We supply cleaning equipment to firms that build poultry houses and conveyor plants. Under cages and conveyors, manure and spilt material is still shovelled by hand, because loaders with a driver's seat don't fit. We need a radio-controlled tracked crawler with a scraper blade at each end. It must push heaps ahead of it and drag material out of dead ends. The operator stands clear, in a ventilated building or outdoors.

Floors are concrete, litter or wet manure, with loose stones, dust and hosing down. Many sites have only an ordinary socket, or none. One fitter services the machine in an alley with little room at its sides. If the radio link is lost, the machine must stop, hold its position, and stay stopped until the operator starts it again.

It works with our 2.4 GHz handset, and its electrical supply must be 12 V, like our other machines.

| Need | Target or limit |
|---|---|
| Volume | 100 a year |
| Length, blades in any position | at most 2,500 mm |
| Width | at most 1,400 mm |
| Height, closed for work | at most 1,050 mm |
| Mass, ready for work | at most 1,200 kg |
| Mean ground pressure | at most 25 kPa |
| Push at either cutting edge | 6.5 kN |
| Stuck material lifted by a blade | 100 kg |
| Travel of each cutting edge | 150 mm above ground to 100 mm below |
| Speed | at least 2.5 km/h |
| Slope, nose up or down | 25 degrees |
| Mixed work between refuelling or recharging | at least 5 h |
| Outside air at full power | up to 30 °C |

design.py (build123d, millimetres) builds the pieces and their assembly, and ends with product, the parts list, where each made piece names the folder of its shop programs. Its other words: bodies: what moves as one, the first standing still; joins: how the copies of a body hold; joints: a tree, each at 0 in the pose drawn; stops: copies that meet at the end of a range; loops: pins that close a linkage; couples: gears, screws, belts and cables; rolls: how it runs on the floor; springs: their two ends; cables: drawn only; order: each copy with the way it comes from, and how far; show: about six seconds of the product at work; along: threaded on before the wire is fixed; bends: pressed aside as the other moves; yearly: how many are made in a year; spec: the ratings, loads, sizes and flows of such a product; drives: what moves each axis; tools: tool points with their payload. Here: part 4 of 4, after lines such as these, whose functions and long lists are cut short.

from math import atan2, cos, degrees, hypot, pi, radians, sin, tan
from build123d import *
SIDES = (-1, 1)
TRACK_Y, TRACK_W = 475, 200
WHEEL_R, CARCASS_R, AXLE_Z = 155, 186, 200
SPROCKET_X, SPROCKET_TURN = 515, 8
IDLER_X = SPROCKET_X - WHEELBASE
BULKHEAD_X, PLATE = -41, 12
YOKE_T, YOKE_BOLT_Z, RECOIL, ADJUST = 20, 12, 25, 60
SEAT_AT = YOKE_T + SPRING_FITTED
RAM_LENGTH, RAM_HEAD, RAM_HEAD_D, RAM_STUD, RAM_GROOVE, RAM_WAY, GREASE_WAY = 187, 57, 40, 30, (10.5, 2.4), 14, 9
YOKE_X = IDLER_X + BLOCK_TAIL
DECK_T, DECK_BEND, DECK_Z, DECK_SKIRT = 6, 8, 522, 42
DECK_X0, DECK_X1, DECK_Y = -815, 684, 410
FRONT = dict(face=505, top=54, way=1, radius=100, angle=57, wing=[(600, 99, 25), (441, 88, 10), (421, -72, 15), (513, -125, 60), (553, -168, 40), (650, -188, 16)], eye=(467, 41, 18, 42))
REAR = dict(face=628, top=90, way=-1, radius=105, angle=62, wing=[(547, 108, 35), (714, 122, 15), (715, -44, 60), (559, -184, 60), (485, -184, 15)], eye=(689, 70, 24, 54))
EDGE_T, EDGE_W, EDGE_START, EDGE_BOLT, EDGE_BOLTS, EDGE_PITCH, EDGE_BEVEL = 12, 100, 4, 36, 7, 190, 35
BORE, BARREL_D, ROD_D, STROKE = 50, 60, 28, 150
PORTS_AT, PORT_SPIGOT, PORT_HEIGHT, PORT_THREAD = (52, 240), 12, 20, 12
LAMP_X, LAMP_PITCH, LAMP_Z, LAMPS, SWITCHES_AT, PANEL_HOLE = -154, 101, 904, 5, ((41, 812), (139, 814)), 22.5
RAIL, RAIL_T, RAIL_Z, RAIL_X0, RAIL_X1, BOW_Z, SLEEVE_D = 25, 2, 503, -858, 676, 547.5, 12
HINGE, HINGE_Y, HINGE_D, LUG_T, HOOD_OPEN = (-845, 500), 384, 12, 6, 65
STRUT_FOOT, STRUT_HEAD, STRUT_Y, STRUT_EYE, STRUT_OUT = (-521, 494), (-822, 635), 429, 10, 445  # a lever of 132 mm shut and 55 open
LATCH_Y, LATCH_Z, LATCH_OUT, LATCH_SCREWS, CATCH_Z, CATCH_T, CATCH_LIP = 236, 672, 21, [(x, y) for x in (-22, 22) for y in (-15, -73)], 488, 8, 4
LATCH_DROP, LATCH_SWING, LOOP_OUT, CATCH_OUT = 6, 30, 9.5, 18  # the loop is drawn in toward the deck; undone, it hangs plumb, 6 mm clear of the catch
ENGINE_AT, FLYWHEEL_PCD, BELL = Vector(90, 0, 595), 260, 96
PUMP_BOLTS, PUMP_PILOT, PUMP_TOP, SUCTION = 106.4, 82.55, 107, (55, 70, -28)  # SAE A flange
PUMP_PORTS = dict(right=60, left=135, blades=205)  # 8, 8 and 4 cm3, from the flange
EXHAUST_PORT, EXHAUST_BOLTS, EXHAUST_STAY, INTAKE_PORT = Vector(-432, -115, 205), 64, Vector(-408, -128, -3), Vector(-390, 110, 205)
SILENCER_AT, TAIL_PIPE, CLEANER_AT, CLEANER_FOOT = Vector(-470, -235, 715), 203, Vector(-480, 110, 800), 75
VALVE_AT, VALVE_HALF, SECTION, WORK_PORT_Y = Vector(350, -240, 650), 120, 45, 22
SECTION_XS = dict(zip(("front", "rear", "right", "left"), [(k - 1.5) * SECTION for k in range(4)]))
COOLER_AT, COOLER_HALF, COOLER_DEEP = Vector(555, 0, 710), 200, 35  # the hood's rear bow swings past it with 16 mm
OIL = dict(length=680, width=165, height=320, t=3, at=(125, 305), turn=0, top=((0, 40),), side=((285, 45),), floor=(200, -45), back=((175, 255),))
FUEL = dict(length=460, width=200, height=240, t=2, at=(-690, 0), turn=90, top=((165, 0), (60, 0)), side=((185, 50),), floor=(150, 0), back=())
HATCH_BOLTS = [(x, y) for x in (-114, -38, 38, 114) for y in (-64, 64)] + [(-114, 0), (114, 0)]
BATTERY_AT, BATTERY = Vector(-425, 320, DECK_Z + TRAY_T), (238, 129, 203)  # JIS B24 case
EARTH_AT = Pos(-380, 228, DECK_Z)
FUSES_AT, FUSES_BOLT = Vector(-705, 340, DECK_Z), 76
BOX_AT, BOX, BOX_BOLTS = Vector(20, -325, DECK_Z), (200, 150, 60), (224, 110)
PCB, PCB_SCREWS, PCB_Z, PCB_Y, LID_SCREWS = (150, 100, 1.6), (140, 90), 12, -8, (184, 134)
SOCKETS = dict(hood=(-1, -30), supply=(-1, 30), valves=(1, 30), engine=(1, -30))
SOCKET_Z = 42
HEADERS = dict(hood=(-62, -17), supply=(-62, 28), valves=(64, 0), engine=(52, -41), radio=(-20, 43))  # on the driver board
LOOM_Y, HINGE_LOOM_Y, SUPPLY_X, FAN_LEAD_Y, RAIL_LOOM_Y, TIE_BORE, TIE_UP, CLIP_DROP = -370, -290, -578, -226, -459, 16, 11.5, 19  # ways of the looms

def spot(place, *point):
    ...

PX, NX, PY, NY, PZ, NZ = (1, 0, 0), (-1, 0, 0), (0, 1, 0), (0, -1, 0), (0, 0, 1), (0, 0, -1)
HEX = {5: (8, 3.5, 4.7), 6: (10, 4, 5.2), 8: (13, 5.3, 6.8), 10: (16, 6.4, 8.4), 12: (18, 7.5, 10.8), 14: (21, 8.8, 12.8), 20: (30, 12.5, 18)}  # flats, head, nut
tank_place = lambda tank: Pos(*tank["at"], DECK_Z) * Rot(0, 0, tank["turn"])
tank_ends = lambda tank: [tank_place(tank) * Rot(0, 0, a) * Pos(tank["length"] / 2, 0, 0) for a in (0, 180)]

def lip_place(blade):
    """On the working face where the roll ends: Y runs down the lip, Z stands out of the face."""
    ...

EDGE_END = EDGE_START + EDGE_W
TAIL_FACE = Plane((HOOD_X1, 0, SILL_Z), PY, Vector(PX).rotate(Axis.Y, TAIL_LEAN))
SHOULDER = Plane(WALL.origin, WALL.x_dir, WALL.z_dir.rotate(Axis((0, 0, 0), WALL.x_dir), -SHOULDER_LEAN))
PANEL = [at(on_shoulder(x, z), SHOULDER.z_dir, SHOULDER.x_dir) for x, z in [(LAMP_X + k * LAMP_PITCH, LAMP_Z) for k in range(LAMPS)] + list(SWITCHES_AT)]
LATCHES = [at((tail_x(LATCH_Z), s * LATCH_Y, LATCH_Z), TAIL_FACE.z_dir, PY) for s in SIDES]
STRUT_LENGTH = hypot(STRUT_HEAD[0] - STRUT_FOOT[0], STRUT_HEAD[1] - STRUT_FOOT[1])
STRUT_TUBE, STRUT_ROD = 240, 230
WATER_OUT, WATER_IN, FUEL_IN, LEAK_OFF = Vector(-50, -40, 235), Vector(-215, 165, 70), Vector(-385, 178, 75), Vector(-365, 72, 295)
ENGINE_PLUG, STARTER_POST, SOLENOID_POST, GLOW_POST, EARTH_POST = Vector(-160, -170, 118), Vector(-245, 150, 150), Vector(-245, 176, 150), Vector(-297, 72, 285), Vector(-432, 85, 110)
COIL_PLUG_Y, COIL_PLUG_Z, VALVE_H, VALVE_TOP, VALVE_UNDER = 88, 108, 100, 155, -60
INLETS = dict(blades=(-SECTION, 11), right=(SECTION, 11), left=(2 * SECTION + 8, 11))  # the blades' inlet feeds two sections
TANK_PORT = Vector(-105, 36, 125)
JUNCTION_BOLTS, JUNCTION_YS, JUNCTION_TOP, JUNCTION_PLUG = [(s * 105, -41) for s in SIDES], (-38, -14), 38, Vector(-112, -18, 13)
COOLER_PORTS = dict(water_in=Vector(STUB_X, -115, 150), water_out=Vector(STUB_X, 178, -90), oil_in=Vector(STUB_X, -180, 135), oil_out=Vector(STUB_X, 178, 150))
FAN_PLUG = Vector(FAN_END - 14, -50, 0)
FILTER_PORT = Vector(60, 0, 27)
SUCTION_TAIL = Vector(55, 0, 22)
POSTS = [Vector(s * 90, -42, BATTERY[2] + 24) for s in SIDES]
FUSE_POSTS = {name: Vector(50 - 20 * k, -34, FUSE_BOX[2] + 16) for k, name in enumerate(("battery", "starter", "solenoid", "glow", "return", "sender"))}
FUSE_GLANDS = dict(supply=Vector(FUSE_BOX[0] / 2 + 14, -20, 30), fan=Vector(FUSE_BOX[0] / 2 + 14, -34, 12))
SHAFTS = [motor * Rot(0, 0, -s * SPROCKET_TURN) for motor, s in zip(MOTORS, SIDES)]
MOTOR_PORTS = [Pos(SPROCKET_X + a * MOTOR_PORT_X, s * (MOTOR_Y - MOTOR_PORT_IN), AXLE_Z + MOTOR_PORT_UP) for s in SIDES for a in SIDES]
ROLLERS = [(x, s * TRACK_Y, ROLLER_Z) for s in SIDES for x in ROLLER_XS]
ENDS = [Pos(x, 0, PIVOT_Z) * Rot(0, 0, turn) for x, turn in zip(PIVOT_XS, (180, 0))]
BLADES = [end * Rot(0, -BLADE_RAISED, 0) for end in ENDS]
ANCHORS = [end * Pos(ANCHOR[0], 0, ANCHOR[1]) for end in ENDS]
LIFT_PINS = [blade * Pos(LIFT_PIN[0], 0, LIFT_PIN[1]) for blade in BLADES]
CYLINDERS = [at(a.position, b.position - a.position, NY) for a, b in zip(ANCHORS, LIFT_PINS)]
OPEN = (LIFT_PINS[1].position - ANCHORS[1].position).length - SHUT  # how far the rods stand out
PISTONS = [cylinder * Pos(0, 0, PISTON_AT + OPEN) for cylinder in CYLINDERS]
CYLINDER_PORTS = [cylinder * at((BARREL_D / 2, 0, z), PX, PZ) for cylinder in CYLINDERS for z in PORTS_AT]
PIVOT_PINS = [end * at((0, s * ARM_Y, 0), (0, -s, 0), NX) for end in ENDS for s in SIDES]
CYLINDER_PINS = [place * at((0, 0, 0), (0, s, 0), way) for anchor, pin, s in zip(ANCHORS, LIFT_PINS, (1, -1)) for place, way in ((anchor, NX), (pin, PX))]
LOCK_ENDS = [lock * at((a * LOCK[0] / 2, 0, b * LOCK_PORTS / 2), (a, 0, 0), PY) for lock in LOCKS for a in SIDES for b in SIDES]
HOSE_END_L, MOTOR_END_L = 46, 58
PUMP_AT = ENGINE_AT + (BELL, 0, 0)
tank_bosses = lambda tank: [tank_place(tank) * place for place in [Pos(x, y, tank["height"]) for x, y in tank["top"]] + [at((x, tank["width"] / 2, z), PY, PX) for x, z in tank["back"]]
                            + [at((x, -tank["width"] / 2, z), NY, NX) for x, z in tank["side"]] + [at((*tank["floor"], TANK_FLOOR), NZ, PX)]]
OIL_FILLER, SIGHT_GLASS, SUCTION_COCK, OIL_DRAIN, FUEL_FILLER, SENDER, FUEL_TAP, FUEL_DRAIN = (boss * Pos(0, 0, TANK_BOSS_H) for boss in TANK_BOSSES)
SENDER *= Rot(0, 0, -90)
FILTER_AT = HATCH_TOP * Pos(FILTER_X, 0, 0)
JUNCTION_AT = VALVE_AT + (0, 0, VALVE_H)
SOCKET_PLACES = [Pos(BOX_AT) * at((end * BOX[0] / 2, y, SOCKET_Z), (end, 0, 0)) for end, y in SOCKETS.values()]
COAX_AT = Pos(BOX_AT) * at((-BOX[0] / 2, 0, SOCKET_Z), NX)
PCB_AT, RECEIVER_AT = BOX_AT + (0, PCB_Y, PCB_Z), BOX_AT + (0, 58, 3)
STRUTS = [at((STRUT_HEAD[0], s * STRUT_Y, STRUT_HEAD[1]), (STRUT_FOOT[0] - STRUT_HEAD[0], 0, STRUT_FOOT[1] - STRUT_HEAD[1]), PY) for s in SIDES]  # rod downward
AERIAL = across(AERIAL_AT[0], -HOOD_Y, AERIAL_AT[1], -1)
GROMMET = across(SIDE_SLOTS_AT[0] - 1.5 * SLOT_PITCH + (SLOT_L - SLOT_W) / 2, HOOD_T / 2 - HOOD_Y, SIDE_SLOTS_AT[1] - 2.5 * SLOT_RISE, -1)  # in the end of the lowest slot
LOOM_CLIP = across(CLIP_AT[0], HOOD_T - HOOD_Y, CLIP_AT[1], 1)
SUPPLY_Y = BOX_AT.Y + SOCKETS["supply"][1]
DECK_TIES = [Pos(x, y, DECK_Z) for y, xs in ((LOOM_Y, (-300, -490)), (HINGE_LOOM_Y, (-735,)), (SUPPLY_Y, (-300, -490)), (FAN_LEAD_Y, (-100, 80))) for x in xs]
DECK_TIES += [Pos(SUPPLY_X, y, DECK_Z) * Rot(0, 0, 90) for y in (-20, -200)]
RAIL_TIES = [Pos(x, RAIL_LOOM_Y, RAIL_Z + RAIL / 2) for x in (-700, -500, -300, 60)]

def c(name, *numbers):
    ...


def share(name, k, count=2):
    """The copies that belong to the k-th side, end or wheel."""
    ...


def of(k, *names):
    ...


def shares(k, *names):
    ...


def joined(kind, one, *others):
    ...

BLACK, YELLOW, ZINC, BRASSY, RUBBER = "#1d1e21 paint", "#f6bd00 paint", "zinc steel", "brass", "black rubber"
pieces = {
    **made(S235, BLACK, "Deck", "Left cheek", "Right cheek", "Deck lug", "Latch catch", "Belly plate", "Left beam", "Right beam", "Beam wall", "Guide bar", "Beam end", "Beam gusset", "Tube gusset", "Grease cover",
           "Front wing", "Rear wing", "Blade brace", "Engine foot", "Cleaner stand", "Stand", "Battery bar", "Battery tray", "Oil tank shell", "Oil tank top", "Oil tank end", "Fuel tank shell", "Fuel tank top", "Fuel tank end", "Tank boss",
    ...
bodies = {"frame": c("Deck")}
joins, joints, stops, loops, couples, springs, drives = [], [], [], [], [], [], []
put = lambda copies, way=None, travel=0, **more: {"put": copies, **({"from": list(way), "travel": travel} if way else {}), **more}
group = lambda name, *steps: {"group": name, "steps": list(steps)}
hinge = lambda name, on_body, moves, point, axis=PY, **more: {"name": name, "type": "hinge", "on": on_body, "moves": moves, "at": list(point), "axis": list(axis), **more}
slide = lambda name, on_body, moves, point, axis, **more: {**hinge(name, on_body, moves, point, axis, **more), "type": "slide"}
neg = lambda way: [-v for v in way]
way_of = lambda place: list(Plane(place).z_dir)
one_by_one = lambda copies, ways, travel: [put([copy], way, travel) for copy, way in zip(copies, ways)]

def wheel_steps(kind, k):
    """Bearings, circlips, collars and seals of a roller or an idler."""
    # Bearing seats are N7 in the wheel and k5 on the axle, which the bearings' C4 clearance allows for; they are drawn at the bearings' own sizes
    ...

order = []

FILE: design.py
for k, (name, s) in enumerate(zip(("Left", "Right"), SIDES), 1):
    beam, wall, gussets, guides = f"{name} beam-1", f"Beam wall-{k}", share("Beam gusset", k), share("Guide bar", k, 4)
    bulkheads, ties = c("Bulkhead", k, k + 2), share("Fork tie", k)
    joins += joined("weld", beam, wall, *guides[:2], *bulkheads, *of(k, "Beam end", "Track skid"), *share("Weld nut", k))
    joins += joined("weld", wall, *guides[2:], *bulkheads, *of(k, "Beam end", "Motor plate"), *c("Axle tube", 1, 2), *share("Tube gusset", k, 4))
    joins += joined("weld", ties[0], beam, wall, *guides[1::2]) + joined("weld", ties[1], beam, wall, *guides[::2])
    joins += joined("weld", f"Axle tube-{k}", *share("Tube gusset", k), *share("Tube gusset", k + 2))
    joins += joined("weld", f"Beam end-{k}", *gussets) + joined("weld", f"Motor plate-{k}", *gussets, *share("Motor rib", k), "Axle tube-2") + joined("weld", f"{name} cheek-1", "Deck-1", f"Motor rib-{2 * k}", *c("Axle tube", 1, 2), *c("Top tube", 1, 2))
    order += [group(f"{name} motor plate", put(c("Motor plate", k)), put(share("Motor rib", k), (0, -s, 0), 30)),
              group(f"{name} track frame", put([beam]), put(share("Weld nut", k), (0, -s, 0), 20), put([wall], (0, -s, 0), 30), put(guides, NX, 320), *one_by_one(ties, (NZ, NZ), 220), put(bulkheads, NZ, 220), put(c("Beam end", k), PX, 30),
                    put([f"@{name} motor plate"], (0, -s, 0), 30), put(gussets, (0, s, 0), 200), put(c("Track skid", k), PZ, 30))]
    joins += joined("weld", f"Axle tube-{k}", *share("Pivot ear", k, 4)) + joined("weld", f"Top tube-{k}", *share("Anchor ear", k)) + joined("weld", "Deck-1", *of(k, "Deck lug", "Latch catch"))
order += [put(c("Left cheek")), put(c("Axle tube", 1, 2), NZ, 130), put(c("Top tube", 1, 2), PY, 30), put(c("Right cheek"), PY, 130)]
order += [put(share(name, k, count), (s, 0, 0), 80) for name, count in (("Pivot ear", 4), ("Anchor ear", 2)) for k, s in enumerate(SIDES, 1)]
order += [put(["@Left track frame"], NY, 50), put(["@Right track frame"], PY, 50), put(share("Tube gusset", 1, 8), PZ, 280), put(c("Deck"), PZ, 60), put(c("Deck lug", 1, 2), NX, 30), put(c("Latch catch", 1, 2), PX, 30)]
deck_ties, rail_ties = c("Tie mount", *range(1, len(DECK_TIES) + 1)), c("Tie mount", *range(len(DECK_TIES) + 1, len(DECK_TIES + RAIL_TIES) + 1))
joins += joined("weld", "Deck-1", "Battery tray-1", *deck_ties)
order += [put(deck_ties + of(1, "Battery tray", "Earth bolt"), PZ, 40), put(of(1, "Deck edge strip", "Short edge strip", "Long edge strip"), in_place="wound")]  # each strip is pushed on along its rim

# Running gear
for k, (name, s) in enumerate(zip(("left", "right"), SIDES), 1):
    out, y = (0, s, 0), s * TRACK_Y
    bodies[f"{name} sprocket"] = of(k, "Motor shaft", "Sprocket", "Sprocket washer", "Slotted nut", "Split pin")
    bodies[f"{name} adjuster"] = of(k, "Grease barrel", "Preload nut", "Spring seat")
    bodies[f"{name} yoke"] = of(k, "Yoke plate", "Idler axle") + share("Yoke screw", k, 4) + shares(k, "Slide block", "Axle set screw", "Idler collar", "Idler bearing inner")
    bodies[f"{name} idler"] = c("Idler", k) + shares(k, "Idler bearing outer", "Idler circlip", "Idler seal")
    joins += joined("snap", f"Split pin-{k}", f"Motor shaft-{k}")  # its legs are bent open after fitting
    joins += joined("press", f"Spring seat-{k}", f"Grease barrel-{k}")
    # Trapped grease holds the tension. The range runs back from a tight new belt; the ram has 25 mm more, for a worn one
    joints += [hinge(f"{name} track", "frame", f"{name} sprocket", (SPROCKET_X, y, AXLE_Z)),
               slide(f"{name} tension", "frame", f"{name} adjuster", (BULKHEAD_X - RAM_LENGTH, y, AXLE_Z), PX, range=[0, ADJUST], holds_by="load"),
               slide(f"{name} recoil", f"{name} adjuster", f"{name} yoke", (YOKE_X, y, AXLE_Z), PX, range=[0, RECOIL]),
               hinge(f"{name} idler", f"{name} yoke", f"{name} idler", (IDLER_X, y, AXLE_Z))]
    stops += [{"joint": f"{name} recoil", "at": 0, "between": of(k, "Yoke plate", "Preload nut")}, {"joint": f"{name} recoil", "at": RECOIL, "between": of(k, "Yoke plate", "Grease barrel")},
              {"joint": f"{name} tension", "at": ADJUST, "between": of(k, "Grease barrel", "Grease ram")}]
    springs += [{"copy": f"Recoil spring-{k}", "from": [f"{name} yoke", [YOKE_X + YOKE_T, y, AXLE_Z]], "to": [f"{name} adjuster", [YOKE_X + SEAT_AT, y, AXLE_Z]]}]
    couples += [{"follows": f"{name} idler", "drive": f"{name} track", "between": of(k, "Idler", "Sprocket"), "belt": f"Track-{k}"}]
    # 315 cm3 at 160 bar and 85% gives 680 N m, which the relief valve caps; 16 L/min gives 46 rpm, 3 km/h
    drives += [{"joint": f"{name} track", "by": of(k, "Motor case", "Motor shaft"), "rated": 680, "peak": 680, "speed": 276, "brake": True}]
    blocks = share("Slide block", k)
    order += [group(f"{name} idler", *wheel_steps("Idler", k), *one_by_one(blocks, (NY, PY), 40), put(share("Axle set screw", k), NX, 30)),
              group(f"{name} ram", put(c("Grease ram", k)), put(c("Ram back-up ring", k), NX, 20), put(c("Ram seal", k), NX, 20)),
              group(f"{name} tensioner", put(c("Grease barrel", k)), put(c("Spring seat", k), NX, 350), put(c("Recoil spring", k), NX, 340), put(c("Yoke plate", k), NX, 90), put(c("Preload nut", k), NX, 70),
                    put([f"@{name} idler"], NX, 60), put(share("Yoke screw", k, 4), PX, 45), put([f"@{name} ram"], PX, 90)),
              put([f"@{name} tensioner"], NX, 820), put(c("Ram nut", k), PX, 35), put(c("Grease valve", k), out, 95)]
    for n, place in ((2 * k - 1, "front"), (2 * k, "rear")):
        roller = f"{name} {place} roller"
        bodies[roller] = c("Roller", n) + shares(n, "Roller bearing outer", "Roller circlip", "Roller seal")
        joints += [hinge(roller, "frame", roller, ROLLERS[n - 1])]
        couples += [{"follows": roller, "drive": f"{name} track", "between": [f"Roller-{n}", f"Sprocket-{k}"], "belt": f"Track-{k}"}]
        order += [group(roller, *wheel_steps("Roller", n)), put([f"@{roller}"], NZ, 110), *one_by_one(shares(n, "Roller washer", "Roller bolt"), (NY, PY) * 2, 40)]
    order += [group(f"{name} motor", put(of(k, "Motor case", "Motor shaft")), put(share("Motor adaptor", k), PZ, 20)), put([f"@{name} motor"], neg(out), 180), put(share("Motor hose end", k), PZ, 20), put(share("Motor bolt", k, 4), out, 40),
              *one_by_one(of(k, "Sprocket", "Sprocket washer", "Slotted nut"), [out] * 3, 110), put(c("Split pin", k), Plane(SHAFTS[k - 1]).y_dir, 60)]

# Blades and their cylinders
for k, (name, s, blade) in enumerate(zip(("front", "rear"), SIDES, (FRONT, REAR)), 1):
    title, place, axis, back = name.title(), Plane(BLADES[k - 1]), way_of(CYLINDERS[k - 1]), neg(way_of(CYLINDERS[k - 1]))
    board, arms, ears, wings, ribs, braces = f"{title} mouldboard-1", *(c(f"{title} {part}", 1, 2) for part in ("arm", "lift ear", "wing", "rib")), share("Blade brace", k)
    (fixed_eye, rod_eye), (fixed_bush, rod_bush), lip = share("Cylinder eye", k), share("Eye bush", k), way_of(BLADES[k - 1] * lip_place(blade))
    bodies[f"{name} blade"] = [board, *arms, *ears, *wings, *ribs, *braces] + of(k, "Arm tie", "Cutting edge") + shares(k, "Arm boss", "Arm bush") + share("Edge bolt", k, EDGE_BOLTS) + share("Edge nut", k, EDGE_BOLTS)
    bodies[f"{name} blade"] += c("Cylinder pin", 2 * k) + of(4 + 2 * k, "Keeper", "Pin nipple") + share("Keeper bolt", 4 + 2 * k)
    bodies[f"{name} barrel"] = of(k, "Cylinder barrel", "Cylinder cap", "Gland", "Gland seal", "Gland back-up ring", "Rod guide", "Rod seal", "Wiper") + shares(k, "Cylinder port", "Cylinder adaptor", "Cylinder hose end") + [fixed_eye, fixed_bush]
    bodies[f"{name} rod"] = of(k, "Piston rod", "Piston", "Piston seal", "Stud seal", "Piston screw", "Guide ring") + [rod_eye, rod_bush]
    joins += joined("weld", board, *arms, *ears, *wings, *ribs, *braces) + joined("weld", f"Arm tie-{k}", *arms, *ears)
    for arm, boss, bush, brace, rib in zip(arms, share("Arm boss", k), share("Arm bush", k), braces, ribs):
        joins += joined("weld", arm, boss, brace, rib) + joined("press", boss, bush)
    joins += joined("weld", f"Cylinder barrel-{k}", f"Cylinder cap-{k}", *share("Cylinder port", k)) + joined("weld", fixed_eye, f"Cylinder cap-{k}") + joined("weld", rod_eye, f"Piston rod-{k}")
    joins += joined("press", fixed_eye, fixed_bush) + joined("press", rod_eye, rod_bush) + joined("press", f"Gland-{k}", f"Wiper-{k}")
    joints += [hinge(f"{name} blade", "frame", f"{name} blade", ENDS[k - 1].position, (0, -s, 0), range=[-26, 11]),
               hinge(f"{name} cylinder", "frame", f"{name} barrel", ANCHORS[k - 1].position, (0, -s, 0)),
               slide(f"{name} lift", f"{name} barrel", f"{name} rod", PISTONS[k - 1].position, axis, range=[-OPEN, STROKE - OPEN])]
    loops += [{"between": [f"{name} rod", f"{name} blade"], "at": list(LIFT_PINS[k - 1].position), "axis": list(PY)}]
    stops += [{"joint": f"{name} lift", "at": -OPEN, "between": of(k, "Piston", "Cylinder cap")}, {"joint": f"{name} lift", "at": STROKE - OPEN, "between": of(k, "Piston", "Gland")}]
    # 160 bar gives 21.5 kN on the rod side, which lifts, and 31 kN on the piston; 8 L/min gives 68 mm/s down and 99 up
    drives += [{"joint": f"{name} lift", "by": of(k, "Cylinder barrel", "Piston rod"), "rated": 21500, "peak": 21500, "speed": 68, "brake": True}]
    down_lip = Plane(BLADES[k - 1] * lip_place(blade)).y_dir
    sideways = [list(place.y_dir * a) for a in SIDES]
    # Each boss is welded into its arm and bored; the two arms then go to the board on one ground bar
    order += [group(arm, put([arm]), put([boss], way, 80)) for arm, boss, way in zip(arms, share("Arm boss", k), sideways)]
    order += [group(f"{name} blade", put([board]), *[put([f"@{arm}"], -place.x_dir, 30) for arm in arms], put(ears, -place.x_dir, 80),
                    put(c("Arm tie", k), -place.z_dir, 100), put(braces, -place.x_dir, 80), *one_by_one(ribs, sideways, 640),
                    *one_by_one(wings, sideways, 30), *one_by_one(share("Arm bush", k), sideways, 85), put(c("Cutting edge", k), down_lip, 100),
                    put(share("Edge bolt", k, EDGE_BOLTS), lip, 38), put(share("Edge nut", k, EDGE_BOLTS), neg(lip), 20)),
              group(f"{name} gland", put(c("Gland", k)), put(c("Gland back-up ring", k), back, 25), put(c("Gland seal", k), back, 25), put(c("Rod guide", k), back, 35), put(c("Rod seal", k), axis, 35), put(c("Wiper", k), axis, 15)),
              group(f"{name} piston", put(c("Piston", k)), put(c("Piston seal", k), axis, 20)),
              group(f"{name} rod", put(c("Piston rod", k)), put([rod_eye], axis, 20), put([rod_bush], PY, 70), put([f"@{name} gland"], back, 240), put(c("Stud seal", k), back, 35),
                    put([f"@{name} piston"], back, 40), put(c("Piston screw", k), NY, 25), put(c("Guide ring", k), back, 25)),
              group(f"{name} cylinder", put(c("Cylinder barrel", k)), put(c("Cylinder cap", k), back, 30), put([fixed_eye], back, 20), put(share("Cylinder port", k), NY, 20), put([fixed_bush], PY, 70),
                    put([f"@{name} rod"], axis, 220), put(share("Cylinder adaptor", k), NY, 20)),
              put([f"@{name} cylinder"], axis, 600), put([f"@{name} blade"], place.x_dir, 600)]
    for n, pin, where in [(n, f"Pivot pin-{n}", PIVOT_PINS[n - 1]) for n in (2 * k - 1, 2 * k)] + [(4 + n, f"Cylinder pin-{n}", CYLINDER_PINS[n - 1]) for n in (2 * k - 1, 2 * k)]:
        lifted, nose = n == 4 + 2 * k, Vector(way_of(where))
        edgeways = Plane(where).y_dir * (70 if (Plane(where).y_dir.Z > 0) == lifted else -70)
        away = [list(edgeways), *([[s * 150, 0, 0], [0, 0, 400]] if lifted else [[0, 0, -60], [s * 140, 0, 0], [0, 0, -400]] if n > 4 else [[0, 0, -400]])]
        past_rib = [list(nose * -125), [60, 0, 0], list(nose * 20), [0, 0, -300]]
        order += [put([pin], path=[list(nose * -125), *away]) if lifted else put([pin], path=past_rib) if n in (3, 4) else put([pin], -nose, 125),
                  put(c("Keeper", n), path=away), put(share("Keeper bolt", n), path=[list(nose * 20), *away]), put(c("Pin nipple", n), path=[list(nose * 15), *away]) if n > 4 else put(c("Pin nipple", n), nose, 15)]
    lock = f"{title} lock valve-1"
    order += [group(f"{name} lock", put([lock]), *one_by_one(share("Lock adaptor", k, 4), (NX, NX, PX, PX), 20)), put([f"@{name} lock"], (0, s, 0), 50), put(share("Lock valve screw", k), (0, s, 0), 55),
              *[put([end], path=[[a * 20, 0, 0], [0, 100, 0], [-a * 100, 0, 0], [0, 0, -500]]) if s > 0 else put([end], (a, 0, 0), 20) for end, a in zip(share("Lock hose end", k, 4), (-1, -1, 1, 1))],
              *[put([end], path=[[0, -20, 0], [(DECK_X1 if s > 0 else DECK_X0) + s * 50 - port.position.X, 0, 0], [0, 0, 600]]) for end, port in zip(share("Cylinder hose end", k), CYLINDER_PORTS[2 * k - 2:])]]

# Power pack, tanks and controls
joins += joined("press", "Coupling-1", "Engine-1", "Pump-1")
joins += joined("glue", "Receiver-1", "Control box-1") + joined("press", "Fuse box-1", "Starter relay-1", "Glow relay-1") + joined("clamp", "Baffle seal-1", "Cooler baffle-1")
tank_steps = {}
joins += joined("weld", "Oil tank shell-1", "Oil tank weir-1") + joined("weld", "Oil tank top-1", "Hatch ring-1")
for k, (name, tank, fittings) in enumerate((("Oil", OIL, ["Filler cap-1", "Sight glass-1", "Suction strainer-1", "Drain plug-1"]), ("Fuel", FUEL, ["Filler cap-2", "Fuel sender-1", "Fuel separator-1", "Drain plug-2"])), 1):
    shell, top, ends, bosses, ways = f"{name} tank shell-1", f"{name} tank top-1", c(f"{name} tank end", 1, 2), share("Tank boss", k, 4), [way_of(boss) for boss in tank_bosses(tank)]
    joins += joined("weld", shell, top, *ends, *bosses[2:]) + joined("weld", top, *ends, *bosses[:2])  # seam welds, leak tested
    weir, hatch = ([put(c("Oil tank weir"), PZ, 30)], [put(c(f"Hatch {part}"), PZ, 20) for part in ("ring", "gasket", "cover")]) if tank is OIL else ([], [])
    filter_steps = [put(c("Hatch bolt", *range(1, len(HATCH_BOLTS) + 1)), PZ, 20), put(c("Return filter"), PZ, 280), put(c("Filter bolt", 1, 2), PZ, 20)] * (tank is OIL)
    tank_steps[name] = [group(f"{name} tank", put([shell]), *weir, put([top], Plane(tank_place(tank)).y_dir, 220), *one_by_one(ends, [Plane(end).x_dir for end in tank_ends(tank)], 20), *one_by_one(bosses, ways, 20),
                              *hatch, *filter_steps, *one_by_one(fittings, ways, 230)),
                        put([f"@{name} tank"], PZ, 420), put(share("Deck bolt", 2 + k, 4), PZ, 15)]
order += tank_steps["Fuel"]
order += [group("power pack", put(c("Engine")), put(c("Coupling"), PX, 50), put(c("Bell housing"), PX, 100), put(c("Bell bolt", *range(1, 7)), PX, 25), put(c("Pump"), PX, 50), put(c("Pump screw", 1, 2), PX, 35),
                *[step for k, s in enumerate(SIDES, 1) for step in (put(share("Engine foot", k), (0, s, 0), 20), put(share("Foot bolt", k, 4), (0, s, 0), 25))], put(c("Silencer"), NX, 30), put(c("Exhaust bolt", 1, 2, 3), NX, 25),
                put(c("Heat shield"), NX, 130), put(c("Shield bolt", 1, 2, 3, 4), NX, 15)),
          put(c("Engine mount", 1, 2, 3, 4), PZ, 35), put(c("Mount nut", 1, 2, 3, 4), NZ, 30), put(["@power pack"], PZ, 260), *[put(share("Mount bolt", k), path=[[0, 0, 18], [0, s * 400, 0]]) for k, s in enumerate(SIDES, 1)]]
order += tank_steps["Oil"]
for k, (name, ways) in enumerate((("Valve bank", (NX, PX)), ("Cooler", (NY, PY))), 1):
    order += [group(name, put(c(name)), *[step for n, way in zip((2 * k - 1, 2 * k), ways) for step in (put(c("Stand", n), way, 20), put(share("Stand bolt", n), way, 20))]), put([f"@{name}"], PZ, 420), put(share("Deck bolt", k, 4), PZ, 15)]
order += [put(c("Junction box"), PZ, 70), put(c("Junction screw", 1, 2), PZ, 15), put(c("Cooler baffle"), PZ, 420), put(c("Baffle bolt", 1, 2), NX, 15), put(c("Deck bolt", 19, 20, 21, 22), PZ, 15), put(c("Baffle seal"), in_place="wound")]
order += [group("air cleaner", put(c("Air cleaner")), put(c("Cleaner stand"), NZ, 20), put(c("Cleaner bolt", 1, 2), NZ, 20)), put(["@air cleaner"], PZ, 400), put(c("Deck bolt", 17, 18), PZ, 400)]
order += [put(c("Battery stay", 1, 2), PZ, 20), put(c("Stay nut", 1, 2), PZ, 230), put(c("Battery"), PZ, 400), put(c("Battery bar"), PZ, 40), put(c("Battery nut", 1, 2), PZ, 20), put(c("Fuse box"), PZ, 300), put(of(1, "Starter relay", "Glow relay"), PZ, 15),
          group("controls", put(c("Control box")), put(c("Driver board"), PZ, 70), put(c("Board screw", 1, 2, 3, 4), PZ, 70), put(c("Receiver"), PZ, 70), *one_by_one(c("Loom socket", 1, 2, 3, 4), map(way_of, SOCKET_PLACES), 20),
                put(c("Aerial socket"), NX, 20), put(c("Control lid"), PZ, 20), put(c("Lid screw", 1, 2, 3, 4), PZ, 20)),
          put(["@controls"], PZ, 420), put(c("Box screw", *range(1, 7)), PZ, 15), put(c("Hood buffer", 1, 2), PZ, 25), put(c("Belly plate"), NZ, 30), put(c("Belly bolt", 1, 2, 3, 4), NZ, 20)]
for k, s in enumerate(SIDES, 1):  # the belt is laid round its wheels with the idler run back, its joint is screwed up from the tread, and it is then pumped tight
    order += [put(c("Track", k), in_place="wound"), put(c("Grease cover", k), (0, s, 0), 40), put(share("Cover bolt", k), (0, s, 0), 25)]

# Hood: seams MIG welded and ground
skins, panel_parts = c("Left hood side") + c("Right hood side"), c("Lamp", *range(1, LAMPS + 1)) + c("Stop switch") + c("Key switch")
panel_fronts = c("Lamp lens", *range(1, LAMPS + 1)) + c("Stop button") + c("Key")
bodies["hood"] = skins + panel_parts + panel_fronts + rail_ties + of(1, "Hood roof", "Hood tail", "Aerial", "Aerial nut", "Grommet", "Loom clip", "Clip screw", "Clip nut") + c("Panel nut", *range(1, len(PANEL) + 1)) + share("Latch screw", 1, 8) + share("Latch nut", 1, 8) + c("Strut clip", 3, 4)
bodies["hood"] += shares(1, "Hood rail", "Hood bow", "Buffer pad", "Hood lug", "Rail sleeve", "Strut post", "Head stud", "Side buffer", "Buffer screw", "Latch base")
joints += [hinge("hood", "frame", "hood", (HINGE[0], 0, HINGE[1]), NY, range=[0, HOOD_OPEN], after={f"{name} latch.{move}": end for name in ("left", "right") for move, end in (("slide", LATCH_DROP), ("turn", LATCH_SWING))}, holds_by=of(1, "Gas strut tube", "Gas strut rod"))]
stops += [{"joint": "hood", "at": 0, "between": ["Buffer pad-1", "Hood buffer-1"]}]
joins += joined("weld", "Hood roof-1", *skins, "Hood tail-1", "Hood bow-1") + joined("weld", "Hood tail-1", *skins, "Hood bow-2") + joined("weld", "Hood bow-1", *c("Hood lug", 1, 2))
joins += joined("weld", "Hood bow-2", *c("Buffer pad", 1, 2)) + joined("weld", "Hood roof-1", *c("Strut post", 1, 2)) + joined("press", "Hood tail-1", *share("Latch nut", 1, 8))
from_within = lambda s: [[0, -s * 40, 0], [100, 0, 0], [0, 0, -300]]
hood_steps = [put(c("Hood roof")), *one_by_one(skins, (NY, PY), 60), put(c("Hood bow", 1, 2), NZ, 90), put(c("Hood tail"), PX, 30), put(c("Hood rail", 1, 2), NZ, 50), put(c("Hood lug", 1, 2), NZ, 60), put(c("Buffer pad", 1, 2), NZ, 70),
              *one_by_one(c("Rail sleeve", 1, 2), (PY, NY), 60), *[put(c(name, k), path=from_within(s)) for name in ("Strut post", "Head stud") for k, s in enumerate(SIDES, 1)],
              put(rail_ties, PY, 40), put(share("Latch nut", 1, 8), -TAIL_FACE.z_dir, 20),
              put(c("Grommet"), NY, 20), put(c("Loom clip"), PY, 30), put(c("Clip screw"), NY, 25), put(c("Clip nut"), PY, 25)]
joins += joined("weld", "Hood rail-1", *rail_ties) + joined("snap", "Grommet-1", "Left hood side-1")
hood_steps += [put([body, front], SHOULDER.z_dir, 55) for body, front in zip(panel_parts, panel_fronts)] + [put(c("Panel nut", *range(1, len(PANEL) + 1)), -SHOULDER.z_dir, 55), put(c("Aerial"), NY, 20), put(c("Aerial nut"), PY, 20)]
last_steps = []
for k, (name, s) in enumerate(zip(("left", "right"), SIDES), 1):
    out, inward = (0, s, 0), (0, -s, 0)
    bodies.update({f"{name} latch": c("Latch hook", k), f"{name} strut": c("Gas strut tube", k), f"{name} strut rod": c("Gas strut rod", k)})
    joins += joined("weld", skins[k - 1], *of(k, "Hood rail", "Strut post"), *c("Hood bow", 1, 2)) + joined("weld", f"Hood rail-{k}", *of(k, "Rail sleeve", "Strut post")) + joined("weld", *of(k, "Strut post", "Head stud"))
    # The latch's lever lowers its loop under the catch's lip, and the loop swings off; lever and loop are drawn as one
    joints += [{**hinge(f"{name} latch", "hood", f"{name} latch", spot(LATCHES[k - 1], 0, 0, LATCH_OUT), -TAIL_FACE.y_dir, holds_by=of(k, "Latch base", "Latch hook")),
                "type": "turn-slide", "about": list(NY), "range": {"slide": [0, LATCH_DROP], "turn": [0, LATCH_SWING]}, "after": {f"{name} latch.slide": LATCH_DROP}},
               hinge(f"{name} strut", "hood", f"{name} strut", STRUTS[k - 1].position, NY),
               slide(f"{name} strut stroke", f"{name} strut", f"{name} strut rod", spot(STRUTS[k - 1], 0, 0, STRUT_TUBE), way_of(STRUTS[k - 1]), range=[0, STRUT_OUT - STRUT_LENGTH], holds_by=of(k, "Gas strut tube", "Gas strut rod"))]
    loops += [{"between": [f"{name} strut rod", "frame"], "at": list(spot(STRUTS[k - 1], 0, 0, STRUT_LENGTH)), "axis": list(PY)}]
    hood_steps += [put(c("Side buffer", k), inward, 20), put(c("Buffer screw", k), out, 40),
                   put(of(k, "Gas strut tube", "Gas strut rod"), path=from_within(s)), put(c("Strut clip", 2 + k), (-s, 0, 0), 15), put(c("Foot stud", k), inward, 30), put(c("Strut clip", k), (s, 0, 0), 15)]
    last_steps += [put(c("Hinge pin", k), inward, 25), put(c("Hinge clip", k), (s, 0, 0), 15), put(c("Foot stud bolt", k), path=[[0, -s * 20, 0], [0, 0, -40], [0, s * 300, 0]]),
                   put(of(k, "Latch base", "Latch hook"), path=[list(TAIL_FACE.y_dir * -LATCH_DROP), [40, 0, 0]]), put(share("Latch screw", k, 4), TAIL_FACE.z_dir, 12)]
# The hood goes on with its struts; in the shop they are clipped on last, at full length, with the hood propped open
order += [group("hood", *hood_steps), put(["@hood"], PZ, 480), *last_steps]


def run(d, finish, *points, body="frame", r=None):
    """A hose or cable that turns on the radius r, or on four diameters, at each corner; (body, point) hands it on to that body."""
    marks = []
    for point in points:
        body, point = point if isinstance(point, tuple) and isinstance(point[0], str) else (body, point)
        marks.append((body, Vector(point)))
    legs = [b[1] - a[1] for a, b in zip(marks, marks[1:])]
    wanted = [0] + [(r or 4 * d) * tan(radians(a.get_angle(b) / 2)) for a, b in zip(legs, legs[1:])] + [0]
    room = [min(1, leg.length / (a + b or 1)) for leg, a, b in zip(legs, wanted, wanted[1:])]
    through = [(*marks[0], legs[0])]
    for k, (owner, corner) in enumerate(marks[1:-1]):
        a, b, back = legs[k], legs[k + 1], wanted[k + 1] * min(room[k:k + 2])
        through += [(owner, corner - a.normalized() * back, a), (owner, corner + b.normalized() * back, b)]
    through += [(*marks[-1], legs[-1])]
    kept = [p for p, q in zip(through, through[1:]) if (p[1] - q[1]).length > 3] + through[-1:]
    kept[0] = through[0]
    return {"d": d, "finish": finish, "through": [[owner, [round(v, 1) for v in point], [round(v, 3) for v in way.normalized()]] for owner, point, way in kept]}


def spanned(first, second):
    """Two runs on different bodies, with a free bow between them."""
    return {**first, "through": first["through"] + second["through"]}


def beside(points, by):
    """The way of one lead of a pair, so far to the left of their middle."""
    spots = [Vector(point) for point in points]
    lefts = [Vector(PZ).cross(b - a).normalized() for a, b in zip(spots, spots[1:])]
    return [point + (a + b) * (by / (1 + a.dot(b))) for point, a, b in zip(spots, lefts[:1] + lefts, lefts + lefts[-1:])]


tip = lambda place, length: spot(place, 0, 0, length)
level = lambda point, z: (point.X, point.Y, z)
valve_port = lambda name, s: VALVE_AT + (SECTION_XS[name], s * WORK_PORT_Y, VALVE_UNDER)
cooler_port = {name: COOLER_AT + port for name, port in COOLER_PORTS.items()}
lock_port, cylinder_port = [tip(end, HOSE_END_L) for end in LOCK_ENDS], [tip(port, PORT_HEIGHT + HOSE_END_L) for port in CYLINDER_PORTS]
plug = {name: tip(place, 40) for name, place in zip(SOCKETS, SOCKET_PLACES)}
BLUE, RED = "#27408f rubber", "red rubber"

DN6, DN10 = 75, 90  # least bend radii of the EN 857 pressure hoses, 14 and 17 mm outside

# Hoses end on the stubs of the bought units; their nuts and clips there are left out
# Oil: tank > strainer > pump; 16 L/min from an 8 cm3 section to each travel valve, 8 L/min from the 4 cm3 one to the two blade valves, relief 160 bar; outlet > cooler > filter > tank
a, b = spot(SUCTION_COCK, *SUCTION_TAIL), PUMP_AT + SUCTION
hoses = [run(32, RUBBER, a, (b.X, a.Y, a.Z), b, r=100)]
for name, d, r, z in (("right", 17, DN10, 912), ("left", 17, DN10, 912), ("blades", 14, DN6, 885)):
    a, b = PUMP_AT + (PUMP_PORTS[name], 0, PUMP_TOP), VALVE_AT + (*INLETS[name], VALVE_TOP)
    hoses += [run(d, RUBBER, a, level(a, z), level(b, z), b, r=r)]
a, b, spout = VALVE_AT + TANK_PORT, cooler_port["oil_in"], spot(FILTER_AT, *FILTER_PORT)
hoses += [run(20, RUBBER, a, level(a, b.Z), (350, b.Y, b.Z), b, r=70), run(20, RUBBER, cooler_port["oil_out"], cooler_port["oil_out"] - (40, 0, 0), (300, 240, spout.Z), spout + (90, 0, 0), spout)]
for port, (name, s, upper, lower) in zip(MOTOR_PORTS, (("left", 1, 510, 430), ("left", -1, 525, 440), ("right", 1, 490, 490), ("right", -1, 490, 490))):
    a, b = valve_port(name, s), tip(port, MOTOR_END_L)
    hoses += [run(17, RUBBER, a, level(a, upper), level(b, lower), b, r=DN10)]
for s, front, rear in zip((1, -1), lock_port[2:4], lock_port[6:8]):
    a, b = valve_port("front", s), valve_port("rear", s)
    hoses += [run(14, RUBBER, a, level(a, front.Z), (-85 + s * 20, a.Y, front.Z), front + (65, 0, 0), front, r=DN6), run(14, RUBBER, b, level(b, rear.Z), rear + (45, 0, 0), rear, r=DN6)]
(fixed, moving), (upper, lower) = cylinder_port[:2], (lock_port[1], lock_port[0])
onto = lambda body, port: run(14, BLUE, port - (0, 5, 0), port, body=body)
hoses += [spanned(run(14, BLUE, upper, (fixed.X, upper.Y, upper.Z), (fixed.X, -235, upper.Z), r=DN6), onto("front barrel", fixed)),
          spanned(run(14, BLUE, lower, (-548, lower.Y, lower.Z), (-590, -262, lower.Z), r=DN6), onto("front barrel", moving))]
for start, end in zip((lock_port[5], lock_port[4]), cylinder_port[2:]):
    x, y = start.X - DN6, start.Y + 2 * DN6
    hoses += [spanned(run(14, BLUE, start, (x, start.Y, start.Z), (x, y, start.Z), (20, y, start.Z), (end.X - 175, -205, start.Z + 16), (end.X - 128, -205, start.Z + 28), r=DN6), onto("rear barrel", end))]

# Coolant and air; fuel: tank > tap and separator > lift pump > filter > injection pump, and the leak-off back to the tank, all on the side away from the exhaust
a, b, fuel, back = ENGINE_AT + WATER_OUT, ENGINE_AT + WATER_IN, tip(FUEL_TAP, 48), spot(SENDER, 36, 0, 10)
leak_off, fuel_in = ENGINE_AT + LEAK_OFF, ENGINE_AT + FUEL_IN
hoses += [run(28, RUBBER, a, a + (90, 0, 0), cooler_port["water_in"] - (70, 0, 0), cooler_port["water_in"]), run(28, RUBBER, cooler_port["water_out"], cooler_port["water_out"] - (30, 0, 0), (300, b.Y, b.Z), b),
          run(45, RUBBER, CLEANER_AT + (90, 0, 0), ENGINE_AT + INTAKE_PORT), run(10, RUBBER, fuel, (-420, fuel.Y, fuel.Z), (-360, fuel_in.Y, fuel_in.Z), fuel_in),
          run(7, RUBBER, leak_off, (-560, leak_off.Y, leak_off.Z), back + (45, 0, 0), back)]

# Electrics
#   12 V, 200 A: battery > isolator > starter post, which the 65 A alternator also feeds; the return is the earth lead on the engine (25 mm2). A strap earths the frame.
#   12 V, 60 A fuse: fuse box > starter relay > the starter's solenoid, 35 A, and > glow relay > glow plugs, 30 A, never both at once (6 mm2); back through the engine.
#   12 V, 10 A fuse, 8.5 A in work: fuse box > supply loom > driver board > hood loom > key switch and stop button > stop relay > coil rail; back to the fuse box (1.5 mm2).
#   12 V, 50 A fuse, 38 A in work: fuse box > red lead > cooler fan > black lead > fuse box (6 mm2). The fan's own driver starts it softly, when the water's or the oil's thermostat calls.
#   The returns of the board and the fan go on from the fuse box to the battery in one lead (10 mm2).
#   5 V, 0.2 A: regulator on the board > controller and receiver.
#   Coil rail > valve loom > junction box > eight coils, 1.5 A each, one transistor each, four at a time at most; the travel brakes release with the pressure of their section.
#   Coil rail > engine loom > fuel solenoid, 1 A, and throttle actuator, 1 A, pulsed from idle to 2200 rpm; the oil and coolant switches come back to the controller.
#   Coil rail > supply loom > coils of the starter and glow relays, 0.15 A each; the fuel sender comes back the same way. The controller glows when the key is turned to run.
#   Five lamps, 25 mA each, hang on the hood loom. Each socket of the control box takes one sheathed cable.
#   The stop relay holds only while the controller pulses the watchdog and the receiver's own stop output is high.
#   It or the stop button opens the coil rail: valves centre, brakes set, the engine stops; the controller reads both, and goes on only after a new start by the key.
plus, minus = (BATTERY_AT + post for post in POSTS)
fused = {name: FUSES_AT + post for name, post in {**FUSE_POSTS, **FUSE_GLANDS}.items()}
starter, solenoid, glow, earth, engine_plug = (ENGINE_AT + post for post in (STARTER_POST, SOLENOID_POST, GLOW_POST, EARTH_POST, ENGINE_PLUG))
fan, sender, junction = COOLER_AT + FAN_PLUG, tip(SENDER, 20), JUNCTION_AT + JUNCTION_PLUG
earth_bolt, on_deck, on_rail = tip(EARTH_AT, HEX[6][1]), DECK_Z + TIE_UP, RAIL_Z + RAIL / 2 + TIE_UP
along_deck = lambda gland, up: [gland, (SUPPLY_X, gland.Y, gland.Z), (SUPPLY_X, 190, on_deck + up), (SUPPLY_X, SUPPLY_Y, on_deck + up), (-260, SUPPLY_Y, on_deck + up)]
to_fan = [*along_deck(fused["fan"], -4.5), (-170, FAN_LEAD_Y, on_deck), (150, FAN_LEAD_Y, on_deck), (190, -90, fan.Z), fan - (40, 0, 0), fan]
wires = [run(10, RED, plus, level(plus, 800), level(fused["battery"], 800), fused["battery"]),
         run(10, RUBBER, minus, level(minus, 810), (-400, 200, 775), earth - (46, 0, 0), earth),
         run(7, RUBBER, minus, level(minus, 782), (earth_bolt.X, earth_bolt.Y + 8, 782), level(earth_bolt, 600), earth_bolt),
         run(7, RUBBER, minus, level(minus, 790), (-440, 350, 790), (-690, 350, 790), level(fused["return"], 790), fused["return"]),
         run(10, RED, fused["starter"], level(fused["starter"], 828), (-380, 262, 828), (-230, 160, 828), starter - (45, 0, 0), starter),
         run(5, RED, fused["solenoid"], level(fused["solenoid"], 845), (-380, 275, 845), solenoid + (-55, 0, 100), solenoid - (35, 0, 0), solenoid),
         run(5, RED, fused["glow"], level(fused["glow"], 858), (-380, 268, 858), level(glow, 915), glow),
         run(5, RUBBER, sender, level(sender, 830), (fused["sender"].X, 130, 830), level(fused["sender"], 780), fused["sender"]),
         run(10, RUBBER, *along_deck(fused["supply"], 3), plug["supply"] - (60, 0, 0), plug["supply"]),
         *[run(5, finish, *beside(to_fan, s * 2.6)) for s, finish in zip(SIDES, (RED, RUBBER))],
         run(9, RUBBER, plug["engine"], plug["engine"] + (38, 0, 0), plug["engine"] + (38, 0, 80), engine_plug - (0, 90, 30), engine_plug - (0, 40, 0), engine_plug),
         run(9, RUBBER, plug["valves"], plug["valves"] + (36, 0, 0), junction - (42, 0, 0), junction)]
for x in SECTION_XS.values():
    for s, y in zip(SIDES, JUNCTION_YS):
        a, b = JUNCTION_AT + (x, y, JUNCTION_TOP), VALVE_AT + (x, s * COIL_PLUG_Y, COIL_PLUG_Z)
        wires += [run(5, RUBBER, a, a + (0, 0, 22), level(b, a.Z + 22), b)]
behind = lambda k, deep=45: tip(PANEL[k], -deep)
to_hinge = lambda up: [(-260, LOOM_Y, on_deck + up), (-540, LOOM_Y, on_deck + up), (-670, HINGE_LOOM_Y, on_deck + up), (-806, HINGE_LOOM_Y, on_deck + up), (-806, HINGE_LOOM_Y - 38, on_deck + up + 3)]
from_hinge = lambda up: [(-824, -420, on_rail + up + 2), (-824, RAIL_LOOM_Y, on_rail + up)]
clip, coax, grommet, boot = spot(LOOM_CLIP, 0, -CLIP_DROP, 7.7), tip(COAX_AT, 22), GROMMET.position, spot(AERIAL, -28, 0, 17)
wires += [spanned(run(10, RUBBER, plug["hood"], plug["hood"] - (60, 0, 0), *to_hinge(2.5)),
                  run(10, RUBBER, *from_hinge(2.5), (-240, RAIL_LOOM_Y, on_rail + 2.5), clip - (60, 0, 0), clip + (65, 0, 0), behind(5, 130), behind(5), body="hood"))]
for a, b in ((5, 6), (6, 3), (3, 4), (3, 2), (2, 1), (1, 0)):
    wires += [run(6, RUBBER, behind(a), behind(a, 72), behind(b, 72), behind(b), body="hood")]
wires += [run(12, RUBBER, boot, boot - (70, 0, 4), body="hood"),
          spanned(run(4, RUBBER, coax, coax - (50, 0, 0), (-200, BOX_AT.Y, on_deck - 5), *to_hinge(-5), r=36),
                  run(4, RUBBER, *from_hinge(-5), (170, RAIL_LOOM_Y, on_rail - 5), grommet + (-40, 36, 0), grommet + (0, 36, 0), grommet - (0, 22, 0), grommet + (45, -22, 10), boot - (90, 0, 5), boot - (70, 0, 4), body="hood"))]
header = {name: PCB_AT + (*place, PCB[2]) for name, place in HEADERS.items()}
for place, name in zip(SOCKET_PLACES, SOCKETS):
    wires += [run(5, RUBBER, tip(place, -9), level(header[name], BOX_AT.Z + SOCKET_Z), header[name])]
radio = RECEIVER_AT + (-15, 0, 15)
wires += [run(2, RUBBER, radio, level(radio, BOX_AT.Z + 34), level(header["radio"], BOX_AT.Z + 34), header["radio"]),
          run(2, RUBBER, RECEIVER_AT + (10, 0, 15), RECEIVER_AT + (10, 0, 46), tip(COAX_AT, -35), tip(COAX_AT, -9))]
cables = hoses + wires

OIL_BAR = 160
EDGE_TIPS = [spot(place * lip_place(blade), 0, EDGE_END, 0) for place, blade in zip(BLADES, (FRONT, REAR))]

product = {
    "name": "Radio-controlled crawler with a blade at each end",
    "yearly": 100,
    "pieces": pieces, "bodies": bodies, "joins": joins, "joints": joints, "stops": stops, "loops": loops, "couples": couples, "springs": springs, "drives": drives, "cables": cables, "order": order,
    "bends": [["Baffle seal-1", rail] for rail in c("Hood rail", 1, 2)],
    "rolls": {"along": [-1, 0, 0], "wheels": [["left track", "Sprocket-1"], ["right track", "Sprocket-2"]]},
    "tools": [{"on": f"Cutting edge-{k}", "at": list(edge), "payload_kg": 100} for k, edge in enumerate(EDGE_TIPS, 1)],  # what sticks to a blade; there is no load bed
    "show": [{"move": {"front lift": 47, "rear lift": 47}, "seconds": 1.2}, {"move": {"roll": 900}, "seconds": 2}, {"move": {"front lift": -45, "rear lift": -45}, "seconds": 1.4}, {"move": {"roll": 0}, "seconds": 1.6}],
    "spec": {
        "grams": 1000000, "volts": 12,  # dry, with hoses but without oil, fuel and coolant
        "loads": [{"joint": "left track", "newton_metres": 680}, {"in": "Cylinder barrel-1", "bar": OIL_BAR}, {"in": "Cylinder barrel-2", "bar": OIL_BAR},
                  *[{"on": f"Cutting edge-{k}", "newtons": 6500, "way": list(PX), "at": list(edge)} for k, edge in enumerate(EDGE_TIPS, 1)]],
        "work": [{"drive": f"{name} lift", "by": "fluid", "out": f"{name} blade", "travel": 35, "newtons": 1100000, "rated": 21500} for name in ("front", "rear")],
        "flows": [{"of": "hydraulic oil", "bar": OIL_BAR, "in": list(tip(port, PORT_HEIGHT + HOSE_END_L - 3)), "out": list(spot(port, 0, 0, -9)), "bore": 5} for port in CYLINDER_PORTS],
    },
}
